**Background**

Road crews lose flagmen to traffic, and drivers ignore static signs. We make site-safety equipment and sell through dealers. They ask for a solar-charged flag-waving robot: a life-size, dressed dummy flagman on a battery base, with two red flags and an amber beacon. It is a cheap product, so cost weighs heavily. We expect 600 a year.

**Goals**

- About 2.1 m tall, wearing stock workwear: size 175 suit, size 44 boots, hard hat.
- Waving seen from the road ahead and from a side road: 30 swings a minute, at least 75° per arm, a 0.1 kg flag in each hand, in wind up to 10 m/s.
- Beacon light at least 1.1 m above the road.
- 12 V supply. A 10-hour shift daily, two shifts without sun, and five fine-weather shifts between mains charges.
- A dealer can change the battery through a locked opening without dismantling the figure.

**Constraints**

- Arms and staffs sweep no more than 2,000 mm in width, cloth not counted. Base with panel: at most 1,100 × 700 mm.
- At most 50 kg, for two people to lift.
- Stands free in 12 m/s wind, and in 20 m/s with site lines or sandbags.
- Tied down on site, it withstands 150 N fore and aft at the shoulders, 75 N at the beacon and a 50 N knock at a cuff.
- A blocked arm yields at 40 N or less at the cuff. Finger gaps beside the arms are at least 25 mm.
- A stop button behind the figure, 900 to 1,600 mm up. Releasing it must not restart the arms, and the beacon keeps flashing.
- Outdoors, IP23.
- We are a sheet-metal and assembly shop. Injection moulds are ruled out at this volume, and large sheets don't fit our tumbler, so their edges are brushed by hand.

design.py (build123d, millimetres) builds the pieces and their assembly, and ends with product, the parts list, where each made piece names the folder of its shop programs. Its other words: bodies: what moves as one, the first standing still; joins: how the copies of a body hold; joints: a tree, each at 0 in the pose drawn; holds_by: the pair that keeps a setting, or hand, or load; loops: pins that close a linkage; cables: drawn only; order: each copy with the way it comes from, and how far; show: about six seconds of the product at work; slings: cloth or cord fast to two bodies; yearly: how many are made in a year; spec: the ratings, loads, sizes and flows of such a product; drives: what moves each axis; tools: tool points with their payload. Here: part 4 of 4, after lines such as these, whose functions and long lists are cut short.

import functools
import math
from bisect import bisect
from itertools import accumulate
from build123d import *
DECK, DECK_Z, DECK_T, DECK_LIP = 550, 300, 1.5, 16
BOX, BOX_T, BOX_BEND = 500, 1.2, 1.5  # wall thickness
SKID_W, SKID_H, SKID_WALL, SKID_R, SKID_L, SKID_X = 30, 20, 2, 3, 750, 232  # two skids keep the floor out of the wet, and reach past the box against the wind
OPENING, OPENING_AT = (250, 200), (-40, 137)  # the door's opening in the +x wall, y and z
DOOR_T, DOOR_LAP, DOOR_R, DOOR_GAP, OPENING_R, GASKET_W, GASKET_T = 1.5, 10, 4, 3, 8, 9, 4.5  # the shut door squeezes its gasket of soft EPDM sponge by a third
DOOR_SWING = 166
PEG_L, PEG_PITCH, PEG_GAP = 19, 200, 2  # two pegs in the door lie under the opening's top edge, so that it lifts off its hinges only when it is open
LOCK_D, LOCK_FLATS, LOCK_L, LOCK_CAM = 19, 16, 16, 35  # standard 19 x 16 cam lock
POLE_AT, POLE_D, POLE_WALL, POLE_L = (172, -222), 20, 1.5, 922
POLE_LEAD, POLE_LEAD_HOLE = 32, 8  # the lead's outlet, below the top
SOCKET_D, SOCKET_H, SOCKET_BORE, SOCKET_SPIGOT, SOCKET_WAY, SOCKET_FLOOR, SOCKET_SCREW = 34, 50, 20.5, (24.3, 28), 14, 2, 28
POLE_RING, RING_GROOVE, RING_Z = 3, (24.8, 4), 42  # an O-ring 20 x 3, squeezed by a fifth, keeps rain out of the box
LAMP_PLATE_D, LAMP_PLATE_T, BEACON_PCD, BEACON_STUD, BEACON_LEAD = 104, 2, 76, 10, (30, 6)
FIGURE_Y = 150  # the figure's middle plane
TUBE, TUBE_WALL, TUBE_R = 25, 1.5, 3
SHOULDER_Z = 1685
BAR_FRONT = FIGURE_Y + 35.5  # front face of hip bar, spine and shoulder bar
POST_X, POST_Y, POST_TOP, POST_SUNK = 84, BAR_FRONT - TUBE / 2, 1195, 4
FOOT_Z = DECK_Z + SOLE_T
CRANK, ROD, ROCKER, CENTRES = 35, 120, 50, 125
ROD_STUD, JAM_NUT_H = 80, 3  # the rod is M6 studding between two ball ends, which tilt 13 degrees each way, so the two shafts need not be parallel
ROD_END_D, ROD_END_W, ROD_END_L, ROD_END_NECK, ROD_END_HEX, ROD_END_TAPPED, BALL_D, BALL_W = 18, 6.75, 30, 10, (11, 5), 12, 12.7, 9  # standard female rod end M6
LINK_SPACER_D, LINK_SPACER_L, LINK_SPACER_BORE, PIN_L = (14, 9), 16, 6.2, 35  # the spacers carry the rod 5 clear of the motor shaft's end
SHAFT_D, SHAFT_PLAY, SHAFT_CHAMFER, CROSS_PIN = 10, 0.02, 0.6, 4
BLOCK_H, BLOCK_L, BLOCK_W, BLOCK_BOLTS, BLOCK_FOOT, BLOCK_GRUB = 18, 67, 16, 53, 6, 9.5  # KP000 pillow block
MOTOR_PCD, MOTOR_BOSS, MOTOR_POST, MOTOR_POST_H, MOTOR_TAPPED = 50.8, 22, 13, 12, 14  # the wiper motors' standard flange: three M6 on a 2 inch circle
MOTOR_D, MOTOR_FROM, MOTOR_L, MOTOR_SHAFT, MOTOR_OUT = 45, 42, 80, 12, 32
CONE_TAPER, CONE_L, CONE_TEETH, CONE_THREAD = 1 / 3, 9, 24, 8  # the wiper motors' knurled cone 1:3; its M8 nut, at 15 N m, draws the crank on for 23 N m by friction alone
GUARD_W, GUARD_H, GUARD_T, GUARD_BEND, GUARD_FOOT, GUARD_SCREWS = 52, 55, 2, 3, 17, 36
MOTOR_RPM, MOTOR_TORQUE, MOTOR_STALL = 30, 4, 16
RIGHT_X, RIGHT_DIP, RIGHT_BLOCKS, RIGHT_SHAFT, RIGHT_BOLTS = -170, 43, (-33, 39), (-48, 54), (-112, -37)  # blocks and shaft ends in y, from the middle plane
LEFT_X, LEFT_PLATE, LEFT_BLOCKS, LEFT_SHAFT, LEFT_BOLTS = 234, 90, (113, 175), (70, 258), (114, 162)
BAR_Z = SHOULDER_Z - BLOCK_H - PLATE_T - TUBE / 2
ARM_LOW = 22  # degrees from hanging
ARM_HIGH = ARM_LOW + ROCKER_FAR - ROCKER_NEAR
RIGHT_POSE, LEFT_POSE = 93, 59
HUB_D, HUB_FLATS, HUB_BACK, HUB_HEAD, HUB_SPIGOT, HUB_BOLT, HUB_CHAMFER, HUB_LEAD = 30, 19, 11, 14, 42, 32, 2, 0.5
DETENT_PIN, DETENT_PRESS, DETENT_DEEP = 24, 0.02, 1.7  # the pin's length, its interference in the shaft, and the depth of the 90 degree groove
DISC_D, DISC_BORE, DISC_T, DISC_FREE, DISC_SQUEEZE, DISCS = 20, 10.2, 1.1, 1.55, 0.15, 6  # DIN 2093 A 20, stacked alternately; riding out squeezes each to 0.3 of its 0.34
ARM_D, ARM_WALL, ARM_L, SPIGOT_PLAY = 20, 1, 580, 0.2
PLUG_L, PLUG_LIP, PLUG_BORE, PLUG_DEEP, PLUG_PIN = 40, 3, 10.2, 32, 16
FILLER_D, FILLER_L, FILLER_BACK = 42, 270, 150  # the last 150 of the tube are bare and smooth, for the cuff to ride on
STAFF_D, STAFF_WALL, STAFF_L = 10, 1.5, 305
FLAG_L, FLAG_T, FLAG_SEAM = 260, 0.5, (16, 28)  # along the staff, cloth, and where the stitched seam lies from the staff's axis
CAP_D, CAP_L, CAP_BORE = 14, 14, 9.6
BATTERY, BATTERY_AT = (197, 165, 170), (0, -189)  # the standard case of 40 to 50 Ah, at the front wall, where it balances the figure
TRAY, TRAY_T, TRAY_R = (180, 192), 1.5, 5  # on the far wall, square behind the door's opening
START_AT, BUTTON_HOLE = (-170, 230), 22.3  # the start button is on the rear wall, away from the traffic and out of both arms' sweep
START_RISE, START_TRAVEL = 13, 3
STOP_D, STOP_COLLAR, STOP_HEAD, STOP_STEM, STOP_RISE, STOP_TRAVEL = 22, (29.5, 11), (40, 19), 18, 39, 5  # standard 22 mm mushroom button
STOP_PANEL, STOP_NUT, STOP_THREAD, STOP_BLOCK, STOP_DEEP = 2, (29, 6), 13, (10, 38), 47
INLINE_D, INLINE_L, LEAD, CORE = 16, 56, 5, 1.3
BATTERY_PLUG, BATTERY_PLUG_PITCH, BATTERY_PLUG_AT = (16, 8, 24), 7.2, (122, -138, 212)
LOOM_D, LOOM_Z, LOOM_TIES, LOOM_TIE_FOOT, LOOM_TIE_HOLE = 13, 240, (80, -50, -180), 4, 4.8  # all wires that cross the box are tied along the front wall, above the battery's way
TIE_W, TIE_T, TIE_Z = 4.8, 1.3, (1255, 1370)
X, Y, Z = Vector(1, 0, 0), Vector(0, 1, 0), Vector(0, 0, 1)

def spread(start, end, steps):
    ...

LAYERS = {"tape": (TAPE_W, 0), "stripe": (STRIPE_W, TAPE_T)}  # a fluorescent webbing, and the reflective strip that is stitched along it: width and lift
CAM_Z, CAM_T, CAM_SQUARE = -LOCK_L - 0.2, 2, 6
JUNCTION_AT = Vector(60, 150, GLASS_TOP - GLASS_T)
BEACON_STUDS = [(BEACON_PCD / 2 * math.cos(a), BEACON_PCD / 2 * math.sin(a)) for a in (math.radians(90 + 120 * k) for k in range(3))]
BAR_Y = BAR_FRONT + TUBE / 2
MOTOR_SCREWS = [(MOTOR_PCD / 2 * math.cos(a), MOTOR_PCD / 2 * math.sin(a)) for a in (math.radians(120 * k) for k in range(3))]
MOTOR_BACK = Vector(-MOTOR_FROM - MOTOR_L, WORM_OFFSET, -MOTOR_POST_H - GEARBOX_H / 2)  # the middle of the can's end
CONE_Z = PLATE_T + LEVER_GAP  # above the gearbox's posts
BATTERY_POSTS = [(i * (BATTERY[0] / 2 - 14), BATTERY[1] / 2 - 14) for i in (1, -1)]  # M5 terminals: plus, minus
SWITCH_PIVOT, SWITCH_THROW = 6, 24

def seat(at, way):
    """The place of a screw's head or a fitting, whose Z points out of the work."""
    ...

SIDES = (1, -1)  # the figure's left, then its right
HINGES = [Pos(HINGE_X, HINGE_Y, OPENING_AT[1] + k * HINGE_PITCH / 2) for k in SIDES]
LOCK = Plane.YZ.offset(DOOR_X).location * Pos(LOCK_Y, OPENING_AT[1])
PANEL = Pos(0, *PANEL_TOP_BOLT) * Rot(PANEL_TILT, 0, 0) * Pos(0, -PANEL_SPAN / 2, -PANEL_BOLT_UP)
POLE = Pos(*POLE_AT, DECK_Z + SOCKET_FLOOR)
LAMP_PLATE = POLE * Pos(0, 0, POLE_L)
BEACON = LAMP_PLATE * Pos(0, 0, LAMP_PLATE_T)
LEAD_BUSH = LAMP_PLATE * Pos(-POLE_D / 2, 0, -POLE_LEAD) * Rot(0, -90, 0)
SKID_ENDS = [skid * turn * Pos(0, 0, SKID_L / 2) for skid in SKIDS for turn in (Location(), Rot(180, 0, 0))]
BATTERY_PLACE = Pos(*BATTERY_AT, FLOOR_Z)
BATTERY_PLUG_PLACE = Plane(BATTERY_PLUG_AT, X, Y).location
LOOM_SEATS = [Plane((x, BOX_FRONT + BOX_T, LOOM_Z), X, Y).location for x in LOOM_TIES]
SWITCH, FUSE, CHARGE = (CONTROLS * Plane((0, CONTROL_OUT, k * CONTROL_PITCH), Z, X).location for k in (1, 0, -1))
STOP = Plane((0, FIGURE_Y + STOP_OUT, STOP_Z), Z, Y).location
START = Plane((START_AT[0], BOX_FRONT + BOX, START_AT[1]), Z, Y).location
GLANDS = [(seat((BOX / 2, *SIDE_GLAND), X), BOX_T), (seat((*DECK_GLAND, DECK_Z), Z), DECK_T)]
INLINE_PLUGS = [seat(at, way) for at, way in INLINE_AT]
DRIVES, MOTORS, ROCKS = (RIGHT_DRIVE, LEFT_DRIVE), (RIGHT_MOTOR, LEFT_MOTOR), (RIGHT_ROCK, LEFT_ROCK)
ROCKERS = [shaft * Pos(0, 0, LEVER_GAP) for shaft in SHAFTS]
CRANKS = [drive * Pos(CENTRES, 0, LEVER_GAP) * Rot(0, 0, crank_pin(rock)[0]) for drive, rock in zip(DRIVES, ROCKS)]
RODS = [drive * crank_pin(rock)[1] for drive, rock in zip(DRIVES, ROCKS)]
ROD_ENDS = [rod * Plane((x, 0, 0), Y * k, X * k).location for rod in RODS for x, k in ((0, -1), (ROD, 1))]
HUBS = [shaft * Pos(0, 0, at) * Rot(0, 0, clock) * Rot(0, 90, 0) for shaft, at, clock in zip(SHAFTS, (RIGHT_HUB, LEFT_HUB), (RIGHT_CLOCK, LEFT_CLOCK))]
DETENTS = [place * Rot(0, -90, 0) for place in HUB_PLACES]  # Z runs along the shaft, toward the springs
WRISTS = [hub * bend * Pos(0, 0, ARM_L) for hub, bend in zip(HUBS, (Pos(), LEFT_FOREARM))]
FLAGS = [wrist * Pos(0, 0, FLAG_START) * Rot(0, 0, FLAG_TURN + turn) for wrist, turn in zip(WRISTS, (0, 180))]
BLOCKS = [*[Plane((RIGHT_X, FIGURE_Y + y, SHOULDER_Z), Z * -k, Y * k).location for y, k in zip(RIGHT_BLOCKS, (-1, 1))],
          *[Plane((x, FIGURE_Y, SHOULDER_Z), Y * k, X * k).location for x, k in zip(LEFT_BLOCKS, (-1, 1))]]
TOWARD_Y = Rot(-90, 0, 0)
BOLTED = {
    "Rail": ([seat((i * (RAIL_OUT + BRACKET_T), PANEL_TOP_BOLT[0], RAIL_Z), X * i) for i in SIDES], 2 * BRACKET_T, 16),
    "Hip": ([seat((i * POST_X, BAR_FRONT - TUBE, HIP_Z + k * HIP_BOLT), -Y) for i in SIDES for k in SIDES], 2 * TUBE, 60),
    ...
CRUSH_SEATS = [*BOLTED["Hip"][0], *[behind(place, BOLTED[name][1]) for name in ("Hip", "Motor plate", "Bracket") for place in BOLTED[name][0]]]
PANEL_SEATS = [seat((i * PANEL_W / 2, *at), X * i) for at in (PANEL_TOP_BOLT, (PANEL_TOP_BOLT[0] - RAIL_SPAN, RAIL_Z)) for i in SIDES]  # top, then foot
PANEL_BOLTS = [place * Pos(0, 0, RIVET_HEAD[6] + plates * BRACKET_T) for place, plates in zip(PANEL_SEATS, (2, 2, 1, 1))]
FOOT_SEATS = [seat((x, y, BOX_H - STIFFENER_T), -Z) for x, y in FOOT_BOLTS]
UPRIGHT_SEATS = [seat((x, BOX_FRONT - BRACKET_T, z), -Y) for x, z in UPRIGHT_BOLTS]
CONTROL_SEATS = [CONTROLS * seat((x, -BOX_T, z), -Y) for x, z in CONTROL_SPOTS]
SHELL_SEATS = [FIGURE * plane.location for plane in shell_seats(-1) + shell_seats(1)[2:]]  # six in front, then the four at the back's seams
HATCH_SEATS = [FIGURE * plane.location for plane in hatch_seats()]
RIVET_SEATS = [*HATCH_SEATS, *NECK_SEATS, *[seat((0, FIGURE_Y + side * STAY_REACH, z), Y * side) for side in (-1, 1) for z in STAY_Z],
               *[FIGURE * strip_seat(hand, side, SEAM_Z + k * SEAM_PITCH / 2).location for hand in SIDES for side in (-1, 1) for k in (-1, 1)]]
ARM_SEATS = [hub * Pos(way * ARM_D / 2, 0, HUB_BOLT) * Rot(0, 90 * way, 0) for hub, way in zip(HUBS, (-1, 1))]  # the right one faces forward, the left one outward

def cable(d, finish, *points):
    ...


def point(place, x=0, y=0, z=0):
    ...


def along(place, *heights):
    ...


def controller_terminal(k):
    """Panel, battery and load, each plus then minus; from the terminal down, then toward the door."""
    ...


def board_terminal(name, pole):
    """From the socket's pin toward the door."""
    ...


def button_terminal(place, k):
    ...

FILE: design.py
def battery_cup(pole, end):
    """From a solder cup of the battery's plug outward; end is 1 on the battery's half."""
    return along(BATTERY_PLUG_PLACE * Pos((0.5 - pole) * BATTERY_PLUG_PITCH, 0), end * (BATTERY_PLUG[2] / 2 - 4), end * (BATTERY_PLUG[2] / 2 + 6))


def loom(out, up):
    """One wire's way through the ties and round the corner to the tray; out and up give its place in the bundle."""
    tied = [point(place, x, -up, LOOM_TIE_FOOT + (LOOM_D + TIE_T) / 2 + out) for place in LOOM_SEATS for x in (12, -12)]
    return [*tied, *[Vector(-226 + out, y, LOOM_Z + up) for y in (-228, -175)]]


def motor_tab(k, pole):
    return [point(MOTORS[k], *(MOTOR_BACK + (-out, 28 * pole - 14, 0))) for out in (8, 24)]


def plug_half(k, end):
    """From the contacts outward."""
    return along(INLINE_PLUGS[k], end * 2, end * (INLINE_L / 2 + 6))


RED, BLACK, SHEATH = "red plastic", "black plastic", "white plastic"
PLUS, MINUS = (point(BATTERY_PLACE, x, y, BATTERY[2] - 3) for x, y in BATTERY_POSTS)
FUSE_TIP, FUSE_SIDE, SOCKET_PIN, SOCKET_SLEEVE = point(FUSE, z=-44), point(FUSE, -5, 0, -30), point(CHARGE, 2, 0, -18.5), point(CHARGE, -2, 0, -18.5)
SWITCH_IN, SWITCH_OUT = (along(SWITCH * Pos(x, 0, -TRAY_T), -28, -44) for x in (-9, 9))
BODY_START, BODY_END = Vector(-165, -5, 85), Vector(0, BAR_FRONT - LEAD / 2, 1385)
PANEL_END, BEACON_START = Vector(-170, -70, 200), Vector(-178, -112, 85)
CABLES = [
    # panel
    cable(LEAD, SHEATH, *[point(PANEL * Pos(JUNCTION_AT), x, 0, -10) for x in (47, 90)], (250, -335, 262), (296, -345, 282), *plug_half(0, -1)[::-1]),
    cable(LEAD, SHEATH, *plug_half(0, 1), (310, -220, 288), (302, -214, 268), *along(GLANDS[0][0], 26, -14), (195, -250, 250), (150, -264, 241), *loom(-2.6, 0), (-200, -125, 230), PANEL_END),
    *[cable(1.8, colour, PANEL_END, (-162, -28 - 10 * pole, 165), *controller_terminal(pole)[::-1]) for pole, colour in enumerate((RED, BLACK))],
    # battery, plug and fuse
    cable(3, RED, PLUS, PLUS + (6, 22, 4), (112, -90, 202), *battery_cup(0, 1)[::-1]),
    cable(3, BLACK, MINUS, MINUS + (6, 22, 4), (-40, -86, 204), (90, -92, 212), *battery_cup(1, 1)[::-1]),
    cable(3, RED, *battery_cup(0, -1), (116, -174, 195), (106, -186, 168), FUSE_TIP - X * 12, FUSE_TIP),
    cable(3, RED, FUSE_SIDE, FUSE_SIDE + (0, -8, -14), (140, -232, 145), (130, -252, 210), *loom(0, -3.2), (-205, -135, 215), (-172, -70, 160), *controller_terminal(2)[::-1]),
    cable(3, BLACK, *battery_cup(1, -1), (120, -200, 228), (120, -240, 243), *loom(0, 3.2), (-200, -135, 222), (-176, -82, 164), *controller_terminal(3)[::-1]),
    # charging socket: its pin goes through the board's fuse and diode to the controller's panel input
    cable(2.4, RED, SOCKET_PIN, SOCKET_PIN - X * 16, (124, -225, 130), (122, -250, 205), *loom(2.8, -4), (-200, -135, 200), (-180, -100, 146), *board_terminal("charger", 0)[::-1]),
    cable(2.4, RED, *board_terminal("charger", 1), (-180, -62, 126), (-172, -28, 130), *controller_terminal(0)[::-1]),
    cable(2.4, BLACK, SOCKET_SLEEVE, SOCKET_SLEEVE - X * 18, (120, -230, 126), (120, -258, 205), *loom(-2.8, -4), (-208, -135, 208), (-166, -60, 158), *controller_terminal(1)[::-1]),
    # load output, main switch and start button
    cable(2.4, RED, *SWITCH_IN, (114, -220, 195), (114, -254, 230), *loom(-2.8, 4), (-206, -135, 226), (-180, -92, 166), *controller_terminal(4)[::-1]),
    cable(2.4, RED, *SWITCH_OUT, (114, -215, 212), (112, -244, 236), *loom(2.8, 4), (-194, -135, 215), (-168, -90, 110), (-174, -25, 58), *board_terminal("supply", 0)[::-1]),
    cable(2.4, BLACK, *controller_terminal(5), (-176, -58, 115), (-178, -8, 70), *board_terminal("supply", 1)[::-1]),
    *[cable(2.4, RED, *board_terminal("start button", pole), (-182 - 4 * pole, 30, 136), (-175 + 12 * k, 115, 155), (START_AT[0] + 45 * k, 174, 198), *button_terminal(START, k)[::-1]) for pole, k in enumerate(SIDES)],
    # body lead: both motors and the stop button
    *[cable(CORE, colour, *board_terminal(name, pole), BODY_START) for name in ("right motor", "left motor", "stop button") for pole, colour in enumerate((RED, BLACK))],
    cable(LEAD, SHEATH, BODY_START, (-155, 45, 110), (-130, 95, 185), (-40, 105, 232), (0, 105, 265), *along(GLANDS[1][0], -14, 26), *plug_half(1, -1)[::-1]),
    cable(LEAD, SHEATH, *plug_half(1, 1), (8, 125, 520), (28, 165, 640), (30, 172, 700), (22, 172, 800), (13, 170, 960), (8, 168, 1080), (0, 176, 1150),
          *[(0, BODY_END.Y, z) for z in (1225, *TIE_Z)], BODY_END),
    *[cable(CORE, colour, BODY_END, (-14, 178, 1406), (-34 - 22 * pole, 196, 1426), *motor_tab(0, pole)[::-1]) for pole, colour in enumerate((RED, BLACK))],
    *[cable(CORE, colour, BODY_END, (14, 174, 1402), (60, 150, 1396), (100, 110 + 26 * pole, 1396), *motor_tab(1, pole)[::-1]) for pole, colour in enumerate((RED, BLACK))],
    *[cable(CORE, RED, BODY_END, (18 * k, 178, 1396), (40 * k, 200, 1388), (44 * k, 224, 1365), *button_terminal(STOP, k)[::-1]) for k in SIDES],
    # beacon
    *[cable(1.5, colour, *board_terminal("beacon", pole), BEACON_START) for pole, colour in enumerate((RED, BLACK))],
    cable(LEAD, SHEATH, BEACON_START, (-190, -135, 150), (-210, -145, 212), *loom(2.6, 0)[::-1], (130, -252, 238), (160, -231, 238), *along(POLE, -42, *spread(10, POLE_L - POLE_LEAD - 22, 12)),
          *along(LEAD_BUSH, -3, 8), (134, -232, 1178), *plug_half(2, 1)[::-1]),
    cable(LEAD, SHEATH, *plug_half(2, -1), (222, -246, 1064), (264, -245, 1100), (250, -238, 1165), *along(BEACON * Pos(BEACON_LEAD), -18, 6)),
]

# ---- Pieces
STEEL, STRONG, SHEET, BAR, ALLOY = "mild steel S235", "structural steel S355", "steel DC01", "free-cutting steel 11SMnPb30", "aluminium 6061-T6"
YELLOW, ORANGE, LIME, SILVER, ZINC = "#e0980f paint", "#ff4a14 fabric", "#e6f032 fabric", "#8c9a8c fabric", "zinc steel"
MADE = {
    (SHEET, YELLOW): ["Box tub", "Box side", "Door side", "Deck", "Door", "Left upright", "Right upright", "Rail"],
    (STEEL, YELLOW): ["Pole brace", "Pole socket"],
    (STRONG, YELLOW): ["Stiffener", "Battery guide"],
    ("aluminium 5052-H32", "aluminium"): ["Tray", "Switch bracket", "Seam strip", "Stop bracket"],
    ("aluminium 6063-T6", "aluminium"): ["Skid"],
    ("PET", "clear"): ["Crank guard"],
    (STEEL, ZINC): ["Battery strap", "Lamp plate", "Sole spacer", "Crush tube", "Crank", "Rocker"],
    (STRONG, ZINC): ["Pole", "Neck bracket", "Right motor plate", "Bearing fork", "Left drive bracket"],
    (STEEL, "dark grey paint"): ["Foot plate", "Leg post", "Hip bar", "Spine", "Shoulder bar", "Shell stay"],
    ("alloy steel 42CrMo4", "blackened steel"): ["Right shoulder shaft", "Left shoulder shaft"],
    ("steel C45", ZINC): ["Arm hub"],
    (BAR, ZINC): ["Link spacer"],
    (ALLOY, "aluminium"): ["Staff plug", "Staff", "Right arm tube", "Left arm tube"],
    ("foam", "black foam"): ["Door gasket"],
    ("foam", "#e8481c foam"): ["Sleeve filler"],
    ("HDPE", "#dc9c88 plastic"): ["Head", "Leg"],
    ("ABS", "#dcb4a0 plastic"): ["Torso front", "Torso back", "Hatch"],
    ("fabric", "#ee3430 fabric"): ["Flag", "Flag sleeve"],
}
# Nuts on bolts and tray studs have a nylon insert. Link pins, set screws and screws in tapped steel go in with medium thread-locker; screws through the plastic shells go in dry.
STANDARD = {
    **{f"{name} {part}": size for name, (_, _, length) in BOLTED.items() for part, size in (("bolt", f"ISO4017 M6x{length}"), ("washer", "ISO7089 M6"), ("nut", "ISO7040 M6"))},
    "Pole seal": f"ORING {POLE_D}x{POLE_RING}", "Pole screw": "ISO4017 M6x10", "Beacon nut": "ISO10511 M4", "Cam screw": "ISO7045 M4x6", "Guard screw": "ISO7045 M4x6",
    "Stud": "STUD M5x12", "Stud nut": "ISO7040 M5", "Standoff": "STANDOFF M3x8", "Board screw": "ISO7045 M3x6", "Control nut": "CLINCH M5", "Control screw": "ISO7380 M5x8",
    "Upright bolt": "ISO4017 M6x12", "Upright washer": "ISO7089 M6", "Upright nut": "CLINCH M6", "Foot washer": "ISO7089 M8", "Foot bolt": "ISO4017 M8x30", "Panel bolt": "ISO4017 M6x20",
    "Motor screw": "ISO7380 M6x16", "Rod": f"ROD M6x{ROD_STUD}", "Rod nut": "ISO4035 M6", "Link pin": f"ISO4762 M6x{PIN_L}", "Grub screw": "ISO4026 M4x4",
    "Arm bolt": "ISO7380 M5x12", "Shell screw": "ISO7045 M4x16", "Hatch screw": "ISO7045 M4x16", "Head screw": "ISO7045 M4x16", "Stay screw": "ISO7045 M4x16",
    "Floor nut": "CLINCH M6", "Skid bolt": "ISO4017 M6x10", "Thrust washer": "ISO7089 M10",
}


def thread(male, d, pitch, start, end):
    return {"male": male, "d": d, "pitch": pitch, "from": list(start), "to": list(end)}


def bought(name, material, finish, grams, *threads):
    return {"bought": name, "material": material, "finish": finish, "grams": grams, **({"threads": list(threads)} if threads else {})}


def axial(male, d, pitch, start, end):
    return thread(male, d, pitch, (0, 0, start), (0, 0, end))


HINGE, CAM_LOCK, SOLAR = "weld-on lift-off barrel hinge, steel, 10 x 40", "cam lock 19 x 16, 2 keys", "solar panel 30 W 18 V, polycrystalline, 540 x 450 x 25"
LAMP, TOGGLE, HAT = "LED warning beacon 12 V 3 W, flashing, amber, IP65", "toggle switch M12, 12 V 10 A", "hard hat with harness and chin strap"
WORM = f"wiper-type worm gear motor 12 V 3 A, {MOTOR_RPM} rpm, {MOTOR_TORQUE} N m, with thermal cut-out, can 45, 3 x M6 on 50.8, shaft 12 mm with knurled cone and M8"
KP000, BALL_END = "pillow block KP000, sealed ball bearing, bore 10", "female rod end M6, right-hand, bore 6, 6.8 kN"
STOP_UNIT, START_UNIT = "emergency stop button 22 mm, 40 mm head, twist release, 1 NC, IP65", "push button 22 mm, green, spring return, 1 NO, IP65"
WORK_JACKET, WORK_TROUSERS = (f"high-visibility work {garment}, orange twill with reflective tape, size 175" for garment in ("jacket", "trousers"))

# Each garment's panels and tapes, with their grams. A stripe lies on each tape and weighs a third of it.
PANELS = {
    WORK_JACKET: {"Jacket left": 60, "Jacket right": 60, "Jacket back": 105, "Front hem": 10, "Back hem": 10, "Placket": 22, "Left pocket welt": 8, "Right pocket welt": 8, "Left collar": 10, "Right collar": 10,
                  "Right sleeve front": 33, "Right sleeve back": 33, "Left top sleeve": 25, "Left under sleeve": 41},
    WORK_TROUSERS: {"Left trouser front": 65, "Left trouser back": 75, "Right trouser front": 65, "Right trouser back": 75, "Waistband": 30},
}
TAPES = {WORK_JACKET: {"Left chest": 3, "Right chest": 3, "Back": 6, "Right sleeve": 6, "Left sleeve": 6}, WORK_TROUSERS: {"Left leg": 6, "Right leg": 6}}
BOUGHT = {
    "Hinge pin": bought(HINGE, "steel", YELLOW, 14),
    "Hinge cap": bought(HINGE, "steel", YELLOW, 9),
    "Lock barrel": bought(CAM_LOCK, "zinc", "chrome", 18, axial(True, LOCK_D, 1, 0, -LOCK_L)),
    "Lock plug": bought(CAM_LOCK, "zinc", "chrome", 18, axial(False, 4, 0.7, CAM_Z - CAM_T + 0.2, CAM_Z + 6)),
    "Lock nut": bought("lock nut M19 x 1", "steel", ZINC, 3, axial(False, LOCK_D, 1, -DOOR_T - 3, -DOOR_T)),
    "Lock cam": bought("cranked lock cam 35 mm, offset 10, ramped", "steel", ZINC, 10),
    "Panel frame": bought(SOLAR, "aluminium", "#d8dce0 aluminium", 480),
    "Panel glass": bought(SOLAR, "glass", "#dfe4ee plastic", 1870),
    "Panel seal": bought(SOLAR, "silicone", "white rubber", 30),
    "Panel cells": bought(SOLAR, "silicon", "#232c5a plastic", 100),
    "Junction box": bought(SOLAR, "PC", "black plastic", 50),
    "Panel spacer": bought("penny washer M6, 6.4 x 20 x 1.5", "steel", ZINC, 3.3),
    "Panel rivet nut": bought("blind rivet nut M6, flat head, sheet 0.5-3, steel", "steel", ZINC, 4.3, axial(False, 6, 1, -7.5, -14)),
    "Rivet nut": bought("blind rivet nut M4, flat head, sheet 0.5-3, steel", "steel", ZINC, 1.4, axial(False, 4, 0.7, -5.5, -10)),
    "Door peg": bought("blind rivet nut M6, closed end, flat head, sheet 0.5-3, steel", "steel", ZINC, 6.5),
    "Shell washer": bought("large or penny washer ISO7093 M4, 12 x 1, zinc steel", "mild steel", ZINC, 0.77),
    "Lead bush": bought("push-in cable grommet for an 8 mm hole", "rubber", "black rubber", 1),
    "Beacon base": bought(LAMP, "ABS", "black plastic", 70, *[thread(True, 4, 0.7, (x, y, 0), (x, y, -BEACON_STUD)) for x, y in BEACON_STUDS]),
    "Beacon flasher": bought(LAMP, "FR4", "white plastic", 40),
    "Beacon ring": bought(LAMP, "ABS", "white plastic", 6),
    "Beacon lens": bought(LAMP, "PC", "#e04a1c plastic", 95),
    "Battery": bought("LiFePO4 battery 12 V 50 Ah (12.8 V, 640 Wh) with 50 A protection board and thermistor, 197 x 165 x 170, M5 terminals", "ABS", "black plastic", 5900),
    "Battery plug": bought("keyed plug and socket XT60, 2 poles, 30 A", "PA6", "yellow plastic", 7),
    "Wing screw": bought("wing screw DIN 316 M6 x 10, zinc steel", "steel", ZINC, 11, axial(True, 6, 1, 0, -10)),
    "Loom tie": bought("push-mount nylon cable tie, 4.8 wide, arrowhead for a 4.8 hole, tail cut off", "PA6", "black plastic", 1),
    "Flag tie": {**bought("black outdoor nylon tie, 2.5 wide, tail cut off", "PA6", "black plastic", 0.2), "flexible": True},
    "Skid cap": bought("ribbed tube end plug for tube 30 x 20 x 1-2", "LDPE", "black plastic", 3.7),
    "Floor plug": bought("blind EPDM grommet for a 20 mm hole", "rubber EPDM", "black rubber", 2),
    "Detent pin": bought(f"hardened dowel pin {CROSS_PIN} m6 x {DETENT_PIN}, steel, ISO 8734", "hardened steel, 60 HRC", "ground steel", 2.4),
    "Disc spring": bought("disc spring DIN 2093 A 20, bore 10.2, 1.1 thick, 1.55 high when free, fitted at 1.4", "spring steel 51CrV4", "phosphated, dark grey", 2.01),
    "Circlip": bought("shaft circlip DIN 471 10 x 1, groove 9.6 x 1.1", "spring steel", "blackened spring steel", 0.43),
    "Battery pad": bought("self-adhesive EPDM sponge pad, firm, 70 x 30 x 6", "foam", "black foam", 3),
    "Cable tie": bought("black outdoor nylon tie, 4.8 wide, tail cut off", "PA6", "black plastic", 1.4),
    "Charge controller": bought("PWM solar charge controller 12 V 20 A with LiFePO4 setting and load cut-off", "ABS", "#2a5aa0 plastic", 130),
    "Main switch": bought(TOGGLE, "PA6", "black plastic", 20, axial(True, 12, 0.75, -TRAY_T, 12 - TRAY_T)),
    "Switch lever": bought(TOGGLE, "brass", "chrome", 4),
    "Switch nut": bought("panel nut M12 x 0.75", "brass", "nickel", 2, axial(False, 12, 0.75, 0, 2.5)),
    "Back nut": bought("panel nut M12 x 0.75", "brass", "nickel", 2, axial(False, 12, 0.75, 0, 2.5)),
    "Fuse holder": bought("panel fuse holder M12 with slow 10 A fuse 5 x 20", "PA6", "black plastic", 7, axial(True, 12, 0.75, 0, -14)),
    "Charging socket": bought("DC panel socket 5.5 x 2.5, M12, 5 A", "brass", "nickel", 8, axial(True, 12, 0.75, 0, -14)),
    "Stop button": bought(STOP_UNIT, "PA6", "black plastic", 14, axial(True, STOP_D, 1.5, -STOP_THREAD, -0.5)),
    "Stop head": bought(STOP_UNIT, "PA6", "red plastic", 14),
    "Stop nut": bought(STOP_UNIT, "PA6", "grey plastic", 4, axial(False, STOP_D, 1.5, -STOP_PANEL - STOP_NUT[1], -STOP_PANEL)),
    "Stop contacts": bought(STOP_UNIT, "PA6", "grey plastic", 17),
    "Start button": bought(START_UNIT, "PA6", "black plastic", 14, axial(True, STOP_D, 1.5, -STOP_THREAD, -0.5)),
    "Start cap": bought(START_UNIT, "PA6", "green plastic", 2),
    "Start nut": bought(START_UNIT, "PA6", "grey plastic", 4, axial(False, STOP_D, 1.5, -STOP_PANEL - STOP_NUT[1], -STOP_PANEL)),
    "Start contacts": bought(START_UNIT, "PA6", "grey plastic", 17),
    "Gland": bought("cable gland M12 x 1.5, for 3 to 6.5 mm, IP68", "PA6", "light grey plastic", 4, axial(True, 12, 1.5, 0, -8)),
    "Gland nut": bought("thin weld nut M12 x 1.5", "steel", YELLOW, 5, axial(False, 12, 1.5, 0, 5)),
    "Inline plug": bought("keyed inline plug and socket, 2 poles, 10 A, IP67", "PA6", "white plastic", 14),
    "Body plug": bought("keyed inline plug and socket, 4 poles of 10 A and 2 signal poles, IP67", "PA6", "white plastic", 14),
    "Left boot": bought("PVC wellington boot, size 44, left", "rubber", "black rubber", 520),
    "Left sole": bought("PVC wellington boot, size 44, left", "rubber", "#c89a3c rubber", 270),
    "Right boot": bought("PVC wellington boot, size 44, right", "rubber", "black rubber", 520),
    "Right sole": bought("PVC wellington boot, size 44, right", "rubber", "#c89a3c rubber", 270),
    "Gearmotor": bought(WORM, "zinc", "grey steel", 718, *[thread(False, 6, 1, (x, y, 0), (x, y, -MOTOR_TAPPED)) for x, y in MOTOR_SCREWS]),
    "Gearmotor shaft": bought(WORM, "steel", "steel", 32, axial(True, CONE_THREAD, 1.25, CONE_Z + CONE_L, MOTOR_OUT)),
    "Crank nut": bought("serrated flange nut M8, class 8, zinc plated, DIN 6923", "steel, class 8", ZINC, 7.86, axial(False, CONE_THREAD, 1.25, 0, 8)),
    "Rod end": bought(BALL_END, ZINC, ZINC, 19.6, axial(False, 6, 1, -ROD_END_L, ROD_END_TAPPED - ROD_END_L)),
    "Rod ball": bought(BALL_END, "bearing steel", "chrome", 5.4),
    "Staff pin": bought("slotted spring pin 4 x 20, ISO 8752, stainless", "stainless spring steel 301", "stainless steel", 1.3),
    "Spring pin": bought("slotted spring pin 4 x 22, ISO 8752", "spring steel", "blackened steel", 1.4),
    "Pillow block": bought(KP000, "zinc", "grey steel", 55),
    "Bearing ring": bought(KP000, "steel", "steel", 18, thread(False, 4, 0.7, (0, 8, BLOCK_GRUB), (0, SHAFT_D / 2, BLOCK_GRUB))),
    "Staff cap": bought("vinyl end cap for 10 mm tube", "rubber", "#b01c1c rubber", 1),
    "Hard hat": bought(HAT, "HDPE", "#f4d018 plastic", 260),
    "Hat harness": bought(HAT, "LDPE", "#e0a818 plastic", 45),
    "Chin strap": bought(HAT, "fabric", "black fabric", 8),
    **{name: bought(garment, "fabric", ORANGE, grams) for garment, panels in PANELS.items() for name, grams in panels.items()},
    **{f"{band} {layer}": bought(garment, "fabric", finish, grams / share) for garment, tapes in TAPES.items() for band, grams in tapes.items() for layer, finish, share in (("tape", LIME, 1), ("stripe", SILVER, 3))},
    "Stop patch": bought(WORK_JACKET, "fabric", LIME, 2),
    "Button": bought(WORK_JACKET, "ABS", "#ff6a3c plastic", 0.5),
}
PIECES = {
    **{name: {"folder": name.lower().replace(" ", "_"), "material": material, "finish": finish} for (material, finish), names in MADE.items() for name in names},
    "Speed board": {"folder": "speed_board", "material": "FR4", "finish": "green plastic"},
    **{name: {"bought": size} for name, size in STANDARD.items()},
    **BOUGHT,
}
MADE_NAMES = [name for name, piece in PIECES.items() if "folder" in piece]


# ---- Bodies, joins and order
def copies(name, *numbers):
    return [f"{name}-{k}" for k in numbers]


def each(k, *names):
    return [f"{name}-{k}" for name in names]


RIGHT_SLEEVES = each(1, "Right sleeve front", "Right sleeve back", "Right sleeve tape", "Right sleeve stripe")
LEFT_SLEEVES = each(1, "Left top sleeve", "Left under sleeve", "Left sleeve tape", "Left sleeve stripe")
ARMS = {"right": 1, "left": 2}
STACKS = {k: copies("Disc spring", *range(DISCS * (k - 1) + 1, DISCS * k + 1)) for k in ARMS.values()}
BODIES = {"frame": ["Box tub-1"], "door": ["Door-1", "Door peg-1", "Door peg-2", "Hinge cap-1", "Hinge cap-2", "Lock barrel-1", "Lock nut-1"], "lock": ["Lock plug-1", "Lock cam-1", "Cam screw-1"],
          "switch lever": ["Switch lever-1"], "stop head": ["Stop head-1"], "start cap": ["Start cap-1"]}
for side, k in ARMS.items():
    BODIES[f"{side} crank"] = [*each(k, "Gearmotor shaft", "Crank", "Crank nut"), *each(2 * k - 1, "Link pin", "Link spacer", "Rod ball")]
    BODIES[f"{side} rod"] = [f"Rod-{k}", *copies("Rod end", 2 * k - 1, 2 * k), *copies("Rod nut", 2 * k - 1, 2 * k)]
    BODIES[f"{side} arm"] = [*each(1, f"{side.title()} shoulder shaft", f"{side.title()} arm tube"), *each(2 * k, "Link pin", "Link spacer", "Rod ball"), *STACKS[k],
                             *each(k, "Rocker", "Spring pin", "Detent pin", "Arm hub", "Thrust washer", "Circlip", "Arm bolt"),
                             *each(k, "Staff plug", "Staff pin", "Sleeve filler", "Staff", "Flag", "Flag sleeve", "Flag tie", "Staff cap"),
                             *copies("Bearing ring", 2 * k - 1, 2 * k), *copies("Grub screw", 2 * k - 1, 2 * k), *(RIGHT_SLEEVES if k == 1 else LEFT_SLEEVES)]

JOINS = {
    "weld": [("Box side-1", "Box tub-1"), ("Door side-1", "Box tub-1"), ("Deck-1", "Box tub-1"), ("Deck-1", "Box side-1"), ("Deck-1", "Door side-1"), ("Pole socket-1", "Deck-1"), ("Lamp plate-1", "Pole-1"),
             ("Pole brace-1", "Deck-1"), ("Pole brace-1", "Stiffener-1"), ("Pole brace-1", "Door side-1"), ("Pole socket-1", "Pole brace-1"), ("Gland nut-1", "Door side-1"), ("Gland nut-2", "Deck-1"),
             ("Spine-1", "Hip bar-1"), ("Shoulder bar-1", "Spine-1"), ("Bearing fork-1", "Right motor plate-1"),
             *[pair for k in (1, 2) for pair in ((f"Stiffener-{k}", "Deck-1"), (f"Battery guide-{k}", "Box tub-1"), (f"Hinge pin-{k}", "Door side-1"), (f"Hinge cap-{k}", "Door-1"), each(k, "Leg post", "Foot plate"), (f"Shell stay-{k}", "Spine-1"))]],
    "press": [("Lead bush-1", "Pole-1"), ("Pole seal-1", "Pole socket-1"), *[(stud, "Box side-1") for stud in copies("Stud", 1, 2, 3, 4)],
              *[(nut, "Box tub-1") for nut in copies("Floor nut", 1, 2, 3, 4, 5)], *[(plug, "Box tub-1") for plug in copies("Floor plug", 1, 2, 3, 4)], *zip(copies("Skid cap", 1, 2, 3, 4), copies("Skid", 1, 1, 2, 2)),
              *[(nut, "Box tub-1") for nut in copies("Upright nut", 1, 2, 3, 4)], *[(nut, "Switch bracket-1") for nut in copies("Control nut", 1, 2)],
              *[(standoff, "Tray-1") for standoff in copies("Standoff", *range(1, 9))],
              *[pair for side, k in ARMS.items() for pair in (each(k, "Spring pin", "Rocker"), each(k, "Staff cap", "Staff"), each(k, "Staff pin", "Staff plug"),
                                                              *[(pin, f"{side.title()} shoulder shaft-1") for pin in each(k, "Spring pin", "Detent pin")])]],
    "crimp": [*[(nut, "Panel frame-1") for nut in copies("Panel rivet nut", 1, 2, 3, 4)], *[(peg, "Door-1") for peg in copies("Door peg", 1, 2)],
              *[(f"Rivet nut-{k}", host) for k, host in enumerate(4 * ["Torso back-1"] + 3 * ["Head-1"] + 2 * copies("Shell stay", 1, 2) + 4 * ["Seam strip-1"] + 4 * ["Seam strip-2"], 1)]],
    "tie": [*[(tie, "Spine-1") for tie in copies("Cable tie", 1, 2)], *[each(k, "Flag tie", held) for k in ARMS.values() for held in ("Staff", "Flag sleeve")]],
    "snap": [("Hard hat-1", "Hat harness-1"), *[(tie, "Box tub-1") for tie in copies("Loom tie", 1, 2, 3)], *[(f"Circlip-{k}", f"{side.title()} shoulder shaft-1") for side, k in ARMS.items()]],
    "glue": [("Door gasket-1", "Door side-1"), ("Panel cells-1", "Panel glass-1"), ("Junction box-1", "Panel glass-1"), ("Battery pad-1", "Battery strap-1"),
             *[(f"Sleeve filler-{k}", f"{side.title()} arm tube-1") for side, k in ARMS.items()]],
    # the placket is sewn to the left front only, and buttons on the right; the collar is open at the throat
    "sew": [each(k, "Flag", "Flag sleeve") for k in ARMS.values()] + [each(1, *pair) for pair in (
        ("Left trouser front", "Left trouser back"), ("Right trouser front", "Right trouser back"), ("Left trouser front", "Right trouser front"), ("Left trouser back", "Right trouser back"),
        *[("Waistband", cloth) for cloth in PANELS[WORK_TROUSERS] if cloth != "Waistband"], ("Left pocket welt", "Jacket left"), ("Right pocket welt", "Jacket right"),
        ("Jacket left", "Jacket back"), ("Jacket right", "Jacket back"), ("Placket", "Jacket left"), ("Placket", "Jacket right"), ("Front hem", "Jacket left"), ("Back hem", "Jacket back"),
        ("Left collar", "Jacket left"), ("Right collar", "Jacket right"), ("Left collar", "Right collar"),
        ("Left leg tape", "Left trouser front"), ("Right leg tape", "Right trouser front"), ("Left chest tape", "Jacket left"), ("Right chest tape", "Jacket right"), ("Back tape", "Jacket back"),
        ("Right sleeve front", "Jacket right"), ("Right sleeve back", "Jacket back"), ("Right sleeve front", "Right sleeve back"), ("Right sleeve tape", "Right sleeve front"), ("Right sleeve tape", "Jacket right"),
        ("Left top sleeve", "Jacket left"), ("Left under sleeve", "Jacket back"), ("Left top sleeve", "Left under sleeve"), ("Left sleeve tape", "Left top sleeve"), ("Left sleeve tape", "Jacket left"),
        ("Right sleeve stripe", "Jacket right"), ("Left sleeve stripe", "Jacket left"), ("Stop patch", "Jacket back"),
        *[(f"{band} tape", f"{band} stripe") for tapes in TAPES.values() for band in tapes])],
    "rests": [("Hat harness-1", "Head-1"),  # the chin strap holds it down
              *[each(k, "Leg", "Foot plate") for k in (1, 2)]],  # each leg stands on its plate, keyed on the post, and is free to grow
}


def put(names, way, travel):
    return {"put": [names] if isinstance(names, str) else list(names), "from": list(way), "travel": travel}


def lead_in(names, *moves):
    return {"put": [names] if isinstance(names, str) else list(names), "path": [list(move) for move in moves]}


def group(name, *steps):
    return {"group": name, "steps": list(steps)}


def first(*names):
    return {"put": list(names)}


def axis_of(place):
    return Plane(place).z_dir


def screw_in(name, places, travel, numbers=None, way=1):
    """A step for each direction that the copies come from."""
    steps = {}
    for k in numbers or range(1, len(places) + 1):
        steps.setdefault(tuple(round(way * c, 4) for c in axis_of(places[k - 1])), []).append(f"{name}-{k}")
    return [put(names, direction, travel) for direction, names in steps.items()]


def bolt_up(name, numbers=None):
    seats, grip, length = BOLTED[name]
    return [*screw_in(f"{name} bolt", seats, length + 2, numbers), *[step for part in ("washer", "nut") for step in screw_in(f"{name} {part}", seats, length - grip + 1, numbers, -1)]]


def by_door(name, place, out):
    """A small part that is brought in through the door's opening, and set on by hand."""
    return lead_in(name, axis_of(place) * out, Vector(0, *OPENING_AT) - point(place, z=out), X * (BOX / 2 + 60))


def leg_steps(side, k):
    return [group(f"{side} leg", first(f"Foot plate-{k}"), put(f"Leg post-{k}", Z, 10), put(f"Leg-{k}", Z, POST_TOP - FOOT_Z)), put(f"@{side} leg", -Y, 120)]


def boot_steps(side, k):
    return [put(each(1, f"{side.title()} boot", f"{side.title()} sole"), -Z, 400), put(copies("Sole spacer", 2 * k - 1, 2 * k), -Z, 20)]


def drive_steps(side, k):
    out, blocks, shaft = axis_of(DRIVES[k - 1]), (2 * k - 1, 2 * k), f"{side.title()} shoulder shaft-1"
    rocker_pin, hub_pin = (Plane(place).y_dir for place in (ROCKERS[k - 1], HUBS[k - 1]))
    seated = [put(each(b, "Pillow block", "Bearing ring"), Plane(BLOCKS[b - 1]).y_dir, 30) for b in blocks]
    bolted = bolt_up("Block", range(4 * k - 3, 4 * k + 1))
    motor = [put(each(k, "Gearmotor", "Gearmotor shaft"), -out, 25), put(copies("Motor screw", *range(3 * k - 2, 3 * k + 1)), out, 18), put(f"Crank-{k}", out, 22), put(f"Crank nut-{k}", out, 12)]
    ends = [step for b in blocks for step in (put(f"Rod nut-{b}", axis_of(ROD_ENDS[b - 1]), 15), put(each(b, "Rod end", "Rod ball"), axis_of(ROD_ENDS[b - 1]), 12))]
    rod = [put(copies("Link spacer", *blocks), out, 5), group(f"{side} linkage", first(f"Rod-{k}"), *ends), put(f"@{side} linkage", out, 8), put(copies("Link pin", *blocks), out, PIN_L + 2)]
    shaft_group = group(f"{side} shaft", first(shaft), put(f"Rocker-{k}", -out if k == 1 else out, 40), put(f"Spring pin-{k}", rocker_pin, 25))
    grubs = [put(f"Grub screw-{b}", Plane(BLOCKS[b - 1]).y_dir, 6) for b in blocks]
    springs = axis_of(DETENTS[k - 1])  # a sleeve on the press squeezes the stack and pushes the circlip into its groove
    hub = [put(f"Detent pin-{k}", hub_pin, 25), *[put(part, springs, 60) for part in (f"Arm hub-{k}", *STACKS[k], f"Thrust washer-{k}", f"Circlip-{k}")]]
    if k == 1:  # the hub lies between the blocks, so the shaft is built up with them and set on the bracket as one
        shaft_group["steps"] += [*hub, *[put(each(b, "Pillow block", "Bearing ring"), axis_of(BLOCKS[b - 1]), 30) for b in blocks]]
        steps = [*motor, shaft_group, put(f"@{side} shaft", Plane(BLOCKS[0]).y_dir, 100), *bolted, *grubs, *rod]
    else:
        steps = [*motor, *seated, *bolted, shaft_group, put(f"@{side} shaft", out, 170), *grubs, *hub, *rod]
    bracket = [first("Right motor plate-1"), put("Bearing fork-1", -X, 10)] if k == 1 else [first("Left drive bracket-1")]
    return group(f"{side} drive", *bracket, *steps, put(f"Crank guard-{k}", out, GUARD_H + 10), put(copies("Guard screw", *blocks), out, 8))


def arm_steps(side, k, travel):
    """The arm is built at the bench, pushed onto its hub and held by one screw."""
    wrist = Plane(WRISTS[k - 1])
    return [group(f"{side} arm", first(f"{side.title()} arm tube-1"), put(f"Sleeve filler-{k}", wrist.z_dir, FILLER_L + FILLER_BACK), put(f"Staff plug-{k}", wrist.z_dir, PLUG_L),
                  put(f"Staff-{k}", wrist.z_dir, PLUG_DEEP + 2), put(f"Staff pin-{k}", wrist.y_dir, ARM_D + 2)),
            put(f"@{side} arm", axis_of(HUBS[k - 1]), travel), put(f"Arm bolt-{k}", axis_of(ARM_SEATS[k - 1]), 14)]


def flag_steps(k):
    out = axis_of(WRISTS[k - 1])
    return [group(f"flag {k}", first(f"Flag sleeve-{k}"), put(f"Flag-{k}", Plane(FLAGS[k - 1]).x_dir, 15)), put(f"@flag {k}", out, STAFF_L), {"put": [f"Flag tie-{k}"], "in_place": "tied"}, put(f"Staff cap-{k}", out, CAP_L)]


def shell_screws(*numbers):
    return [*screw_in("Shell washer", SHELL_SEATS, 5, numbers), *screw_in("Shell screw", SHELL_SEATS, 18, numbers)]


def strip_steps(k):
    return [group(f"strip {k}", first(f"Seam strip-{k}"), *screw_in("Rivet nut", RIVET_SEATS, 12, range(4 * k + 8, 4 * k + 12))), put(f"@strip {k}", Y, 40)]


def cloth_of(garment):
    return each(1, *PANELS[garment], *[f"{band} {layer}" for band in TAPES[garment] for layer in LAYERS])


RIGHT_FRONT = [*each(1, "Jacket right", "Right chest tape", "Right chest stripe", "Right pocket welt"), *copies("Button", 1, 2)]


ORDER = [
    first("Box tub-1"), put(copies("Floor nut", 1, 2, 3, 4), Z, 10), put("Floor nut-5", -Z, 10), put(copies("Upright nut", 1, 2, 3, 4), Y, 10), put(copies("Battery guide", 1, 2), Z, 30),
    group("far wall", first("Box side-1"), put(copies("Stud", 1, 2, 3, 4), -X, 20)), put("@far wall", -X, 20),
    group("door wall", first("Door side-1"), put("Gland nut-1", -X, 10), put(copies("Hinge pin", 1, 2), X, 20)), put("@door wall", X, 20),
    group("deck", first("Deck-1"), put(copies("Stiffener", 1, 2), -Z, 40), put("Pole brace-1", -Z, 40), put("Pole socket-1", Z, 35), put("Gland nut-2", -Z, 10)), put("@deck", Z, 40),
    put(copies("Skid", 1, 2), -Z, 20), put(copies("Skid bolt", 1, 2, 3, 4), -Z, SKID_H + 12), *screw_in("Skid cap", SKID_ENDS, 15), put(copies("Loom tie", 1, 2, 3), Y, 10),
    put("Door gasket-1", X, 20), *screw_in("Gland", [place for place, _ in GLANDS], 12),
    put(["Left upright-1", "Right upright-1"], -Y, 30), *screw_in("Upright washer", UPRIGHT_SEATS, 5), *screw_in("Upright bolt", UPRIGHT_SEATS, 14), put("Rail-1", -Y, 60), put("Rail-2", -Y, 60), *bolt_up("Rail"),
    group("figure", first("Spine-1"), put("Hip bar-1", -Z, 20), put("Shoulder bar-1", Z, 20), put(copies("Shell stay", 1, 2), X, 40), *leg_steps("left", 1), *leg_steps("right", 2),
          *screw_in("Crush tube", CRUSH_SEATS, TUBE), *bolt_up("Hip"), *screw_in("Rivet nut", RIVET_SEATS, 12, range(8, 12)), {"put": copies("Cable tie", 1, 2), "in_place": "tied"},
          drive_steps("right", 1), put("@right drive", -X, 200), *bolt_up("Motor plate"), drive_steps("left", 2), put("@left drive", -Y, 120), *bolt_up("Bracket", (3, 4)),
          group("head", first("Head-1"), put(copies("Rivet nut", 5, 6, 7), -Z, 12), put("Neck bracket-1", -Z, 20), put(copies("Head screw", 1, 2, 3), -Z, 18)), put("@head", Z, 100), *bolt_up("Bracket", (1, 2)),
          *arm_steps("left", 2, HUB_SPIGOT + 2),
          group("chest", first("Torso front-1"), *strip_steps(1), *strip_steps(2), *shell_screws(3, 4, 5, 6)), put("@chest", -Y, 150), put("Torso back-1", Y, 150), *shell_screws(1, 2, 7, 8, 9, 10),
          group("stop", first("Stop bracket-1"), put(["Stop button-1", "Stop head-1"], Y, 20), put("Stop nut-1", -Y, 30), put("Stop contacts-1", -Y, 30)), put("@stop", Y, 40), put(copies("Stay screw", 1, 2), Y, 18),
          *screw_in("Rivet nut", HATCH_SEATS, 12), put("Hatch-1", Y, 40), *screw_in("Hatch screw", HATCH_SEATS, 18),
          # The trousers are pulled on over the bare foot plates, and the boots follow.
          {"put": cloth_of(WORK_TROUSERS), "in_place": "threaded"}, *boot_steps("left", 1), *boot_steps("right", 2),
          # The open jacket slides up the left arm and wraps round the back. The right arm goes in through its cuff, its screw is driven from the front, and the right front is buttoned over it.
          {"put": [cloth for cloth in cloth_of(WORK_JACKET) if cloth not in RIGHT_FRONT] + ["Stop patch-1"], "in_place": "opened"}, *arm_steps("right", 1, ARM_L), {"put": RIGHT_FRONT, "in_place": "opened"},
          *flag_steps(1), *flag_steps(2), put(each(1, "Hard hat", "Hat harness", "Chin strap"), Z, 260)),
    put("@figure", Z, 30), *screw_in("Foot washer", FOOT_SEATS, DECK_Z), *screw_in("Foot bolt", FOOT_SEATS, DECK_Z + 30),  # straight up through the holes in the floor
    put(copies("Floor plug", 1, 2, 3, 4), -Z, 12),
    put(["Start button-1", "Start cap-1"], Y, 20), by_door("Start nut-1", START, -30), by_door("Start contacts-1", START, -30),
    group("electrics", first("Tray-1"), put(copies("Standoff", *range(1, 9)), -X, 12), put(["Charge controller-1", "Speed board-1"], X, 20), put(copies("Board screw", *range(1, 9)), X, 10)),
    put("@electrics", X, BOX + 20), put(copies("Stud nut", 1, 2, 3, 4), X, BOX + 20),
    group("controls", first("Switch bracket-1"), put(copies("Control nut", 1, 2), Y, 10), put(["Main switch-1", "Switch lever-1"], -X, 30), put("Switch nut-1", X, 30),
          put(["Fuse holder-1", "Charging socket-1"], X, 50), put(copies("Back nut", 1, 2), -X, 45)),
    lead_in("@controls", Y * 115, X * 140), *screw_in("Control screw", CONTROL_SEATS, 10),
    lead_in("Battery-1", Y * 150, Z * 22, X * 370), group("strap", first("Battery strap-1"), put("Battery pad-1", -Z, 12)), lead_in("@strap", Y * 125, Z * 22, X * 290),
    lead_in("Wing screw-1", Z * 45, X * 290), put("Battery plug-1", X, 160),
    group("door", first("Door-1"), put(copies("Hinge cap", 1, 2), -Y, 15), put(["Lock barrel-1", "Lock plug-1"], X, 20), put("Lock nut-1", -X, 15), put("Lock cam-1", -X, 10), put("Cam screw-1", -X, 10)),
    lead_in("@door", Z * 16, -Y * 9, X * 40), put(copies("Door peg", 1, 2), X, PEG_L + 2),  # once its pegs are set, the shut door lifts only 2 of the pins' 14
    # The pole's foot is wiped with silicone grease, and its lead-in spreads the O-ring.
    put("Pole seal-1", Z, 12), group("pole", first("Pole-1"), put("Lamp plate-1", Z, 10), put("Lead bush-1", -X, 10)), put("@pole", Z, SOCKET_H), put("Pole screw-1", Y, 12),
    put(each(1, "Beacon base", "Beacon flasher", "Beacon ring", "Beacon lens"), Z, BEACON_STUD + 2), put(copies("Beacon nut", 1, 2, 3), -Z, 12),
    group("panel", first(*each(1, "Panel frame", "Panel seal", "Panel glass", "Panel cells", "Junction box")), *screw_in("Panel rivet nut", PANEL_SEATS, 16)),
    put("@panel", axis_of(PANEL), 80), put(copies("Panel spacer", 1, 2), Z, 40), *screw_in("Panel bolt", PANEL_BOLTS, 22),
    {"put": [*copies("Inline plug", 1, 2), "Body plug-1"], "from": [0, -1, 0], "travel": 30},  # each is two halves on their leads, pushed together last
]


def hinge(name, on, moves, place, way=1, **more):
    return {"name": name, "type": "hinge", "on": on, "moves": moves, "at": list(place.position), "axis": list(axis_of(place) * way), **more}


product = {
    "name": "Solar flag-waving traffic robot",
    "yearly": 600,
    "pieces": PIECES,
    "bodies": BODIES,
    "joins": [[*pair, kind] for kind, pairs in JOINS.items() for pair in pairs],

    "joints": [
        *[hinge(f"{side} crank", "frame", f"{side} crank", CRANKS[k - 1]) for side, k in ARMS.items()],
        *[hinge(f"{side} rod", f"{side} crank", f"{side} rod", RODS[k - 1]) for side, k in ARMS.items()],
        hinge("right shoulder", "frame", "right arm", Pos(RIGHT_X, FIGURE_Y, SHOULDER_Z) * TOWARD_Y, range=[ARM_LOW - RIGHT_POSE, ARM_HIGH - RIGHT_POSE]),
        hinge("left shoulder", "frame", "left arm", seat((LEFT_X, FIGURE_Y, SHOULDER_Z), -X), range=[ARM_LOW - LEFT_POSE, ARM_HIGH - LEFT_POSE]),
        hinge("lock", "door", "lock", LOCK, range=[0, 90], holds_by=["Lock plug-1", "Lock barrel-1"]),
        hinge("door", "frame", "door", HINGES[0], -1, range=[0, DOOR_SWING], after={"lock": 90}, holds_by="hand", lifts_off=True),
        hinge("main switch", "frame", "switch lever", SWITCH * Pos(0, 0, SWITCH_PIVOT) * TOWARD_Y, range=[-SWITCH_THROW, 0], holds_by=["Switch lever-1", "Main switch-1"]),
        {"name": "stop button", "type": "slide", "on": "frame", "moves": "stop head", "at": list(point(STOP, z=STOP_RISE)), "axis": list(-Y), "range": [0, STOP_TRAVEL], "holds_by": ["Stop head-1", "Stop button-1"]},
        {"name": "start button", "type": "slide", "on": "frame", "moves": "start cap", "at": list(point(START, z=START_RISE)), "axis": list(-Y), "range": [0, START_TRAVEL]},
    ],
    "loops": [{"between": [f"{side} rod", f"{side} arm"], "at": list(point(RODS[k - 1], ROD)), "axis": list(axis_of(DRIVES[k - 1]))} for side, k in ARMS.items()],
    "drives": [{"joint": f"{side} crank", "by": each(k, "Gearmotor", "Gearmotor shaft"), "rated": MOTOR_TORQUE, "peak": MOTOR_STALL, "speed": 6 * MOTOR_RPM} for side, k in ARMS.items()],
    "tools": [{"on": f"Staff-{k}", "at": list(point(WRISTS[k - 1], z=FLAG_L / 2)), "payload_kg": 0.1} for k in ARMS.values()],
    "slings": [[cloth, "frame", arm] for arm, sleeve in (("right arm", RIGHT_SLEEVES), ("left arm", LEFT_SLEEVES)) for cloth in sleeve],
    # One rail: the 30 W panel (18 V, 1.7 A, 0.75 mm2) charges the 12.8 V 50 Ah battery through the controller, a slow 10 A fuse and the battery's plug.
    # The socket takes a current-limited mains charger of 18 V 3 A. It feeds the controller's panel input through a 5 A fuse and a diode on the board, so its pin is dead and the controller limits the voltage.
    # The controller's load output (20 A, cut at 11 V) feeds the speed board through the main switch, which stops everything.
    # A 16 A relay on that board feeds both motors. The start button pulls it in, and it holds itself through the stop button (50 mA, two cores of the body lead), which also feeds both PWM timers.
    # A stop thus opens the relay and both PWM switches; releasing it starts nothing until the start button is pressed. The beacon goes on flashing.
    # Each gearmotor (0.4 A idle and 0.65 A more for each N m: 3 A rated, 11 A stalled) has a PWM switch on that board and two 0.5 mm2 cores of the body lead.
    # Its self-resetting 3 A fuse lies inside the flyback loop, so it carries the motor's whole current at any speed; the motor's own thermal cut-out covers a stall too weak to trip it.
    # The beacon (0.25 A while lit, a third of the time) has a fuse there too, and the lead in the pole.
    # At 30 swings a minute the robot takes 15 W, 19 W in wind: with the relay, 12 to 15 Ah in a shift of 10 hours, of which five hours of sun put back 8.5.
    # Four fifths of the battery carry 6 to 11 shifts in fine weather, and 26 to 33 hours without sun; the charger fills it in 14 hours. Trimmed to 20 swings (8 Ah), it lives on the sun.
    # At 12 V the relay drops out, and what is left in the battery keeps the beacon flashing for a day.
    # Wires end in ring lugs at the battery, in keyed plugs at the board, and in push-on receptacles at motors and switch
    "cables": CABLES,
    "order": ORDER,
    "show": [{"light": True, "seconds": 0.4}, {"move": {"right crank": 1080, "left crank": 1080}, "seconds": 6, "steady": True}],
    "spec": {
        "size": [None, None, 2100], "volts": 12, "watts": 19, "run_hours": 10, "ip": 23,
        "grams": 36000,
        "work": [{"drive": f"{side} crank", "by": "motor", "out": f"{side} shoulder", "travel": 88, "newtons": 4000, "rated": 1000 * MOTOR_TORQUE} for side in ARMS],
        # On its skids the robot holds 148 N m fore and aft and 95 sideways; a wind of 12 m/s asks 98 and 61.
        # Tied down at the deck's four corners, or on a paved road with three 20 kg sandbags on the deck, it takes 20 m/s, 150 N at the shoulders.
        # A knock of 50 N at the cuff is 28 N m at the shoulder, half of what shaft and tube bear; along the swing the detent lets go first, at 26 N.
        "loads": [{"on": "Pole-1", "newtons": 75, "way": [1, 0, 0], "at": list(point(LAMP_PLATE))},
                  *[{"on": f"{side.title()} arm tube-1", "newtons": 50, "way": list(way), "at": list(point(WRISTS[k - 1], z=-PLUG_PIN))} for side, k in ARMS.items() for way in (Plane(WRISTS[k - 1]).x_dir, Plane(WRISTS[k - 1]).y_dir)],
                  *[{"on": "Shoulder bar-1", "newtons": 150, "way": [0, k, 0], "at": [0, BAR_Y, BAR_Z]} for k in SIDES]],
    },
}
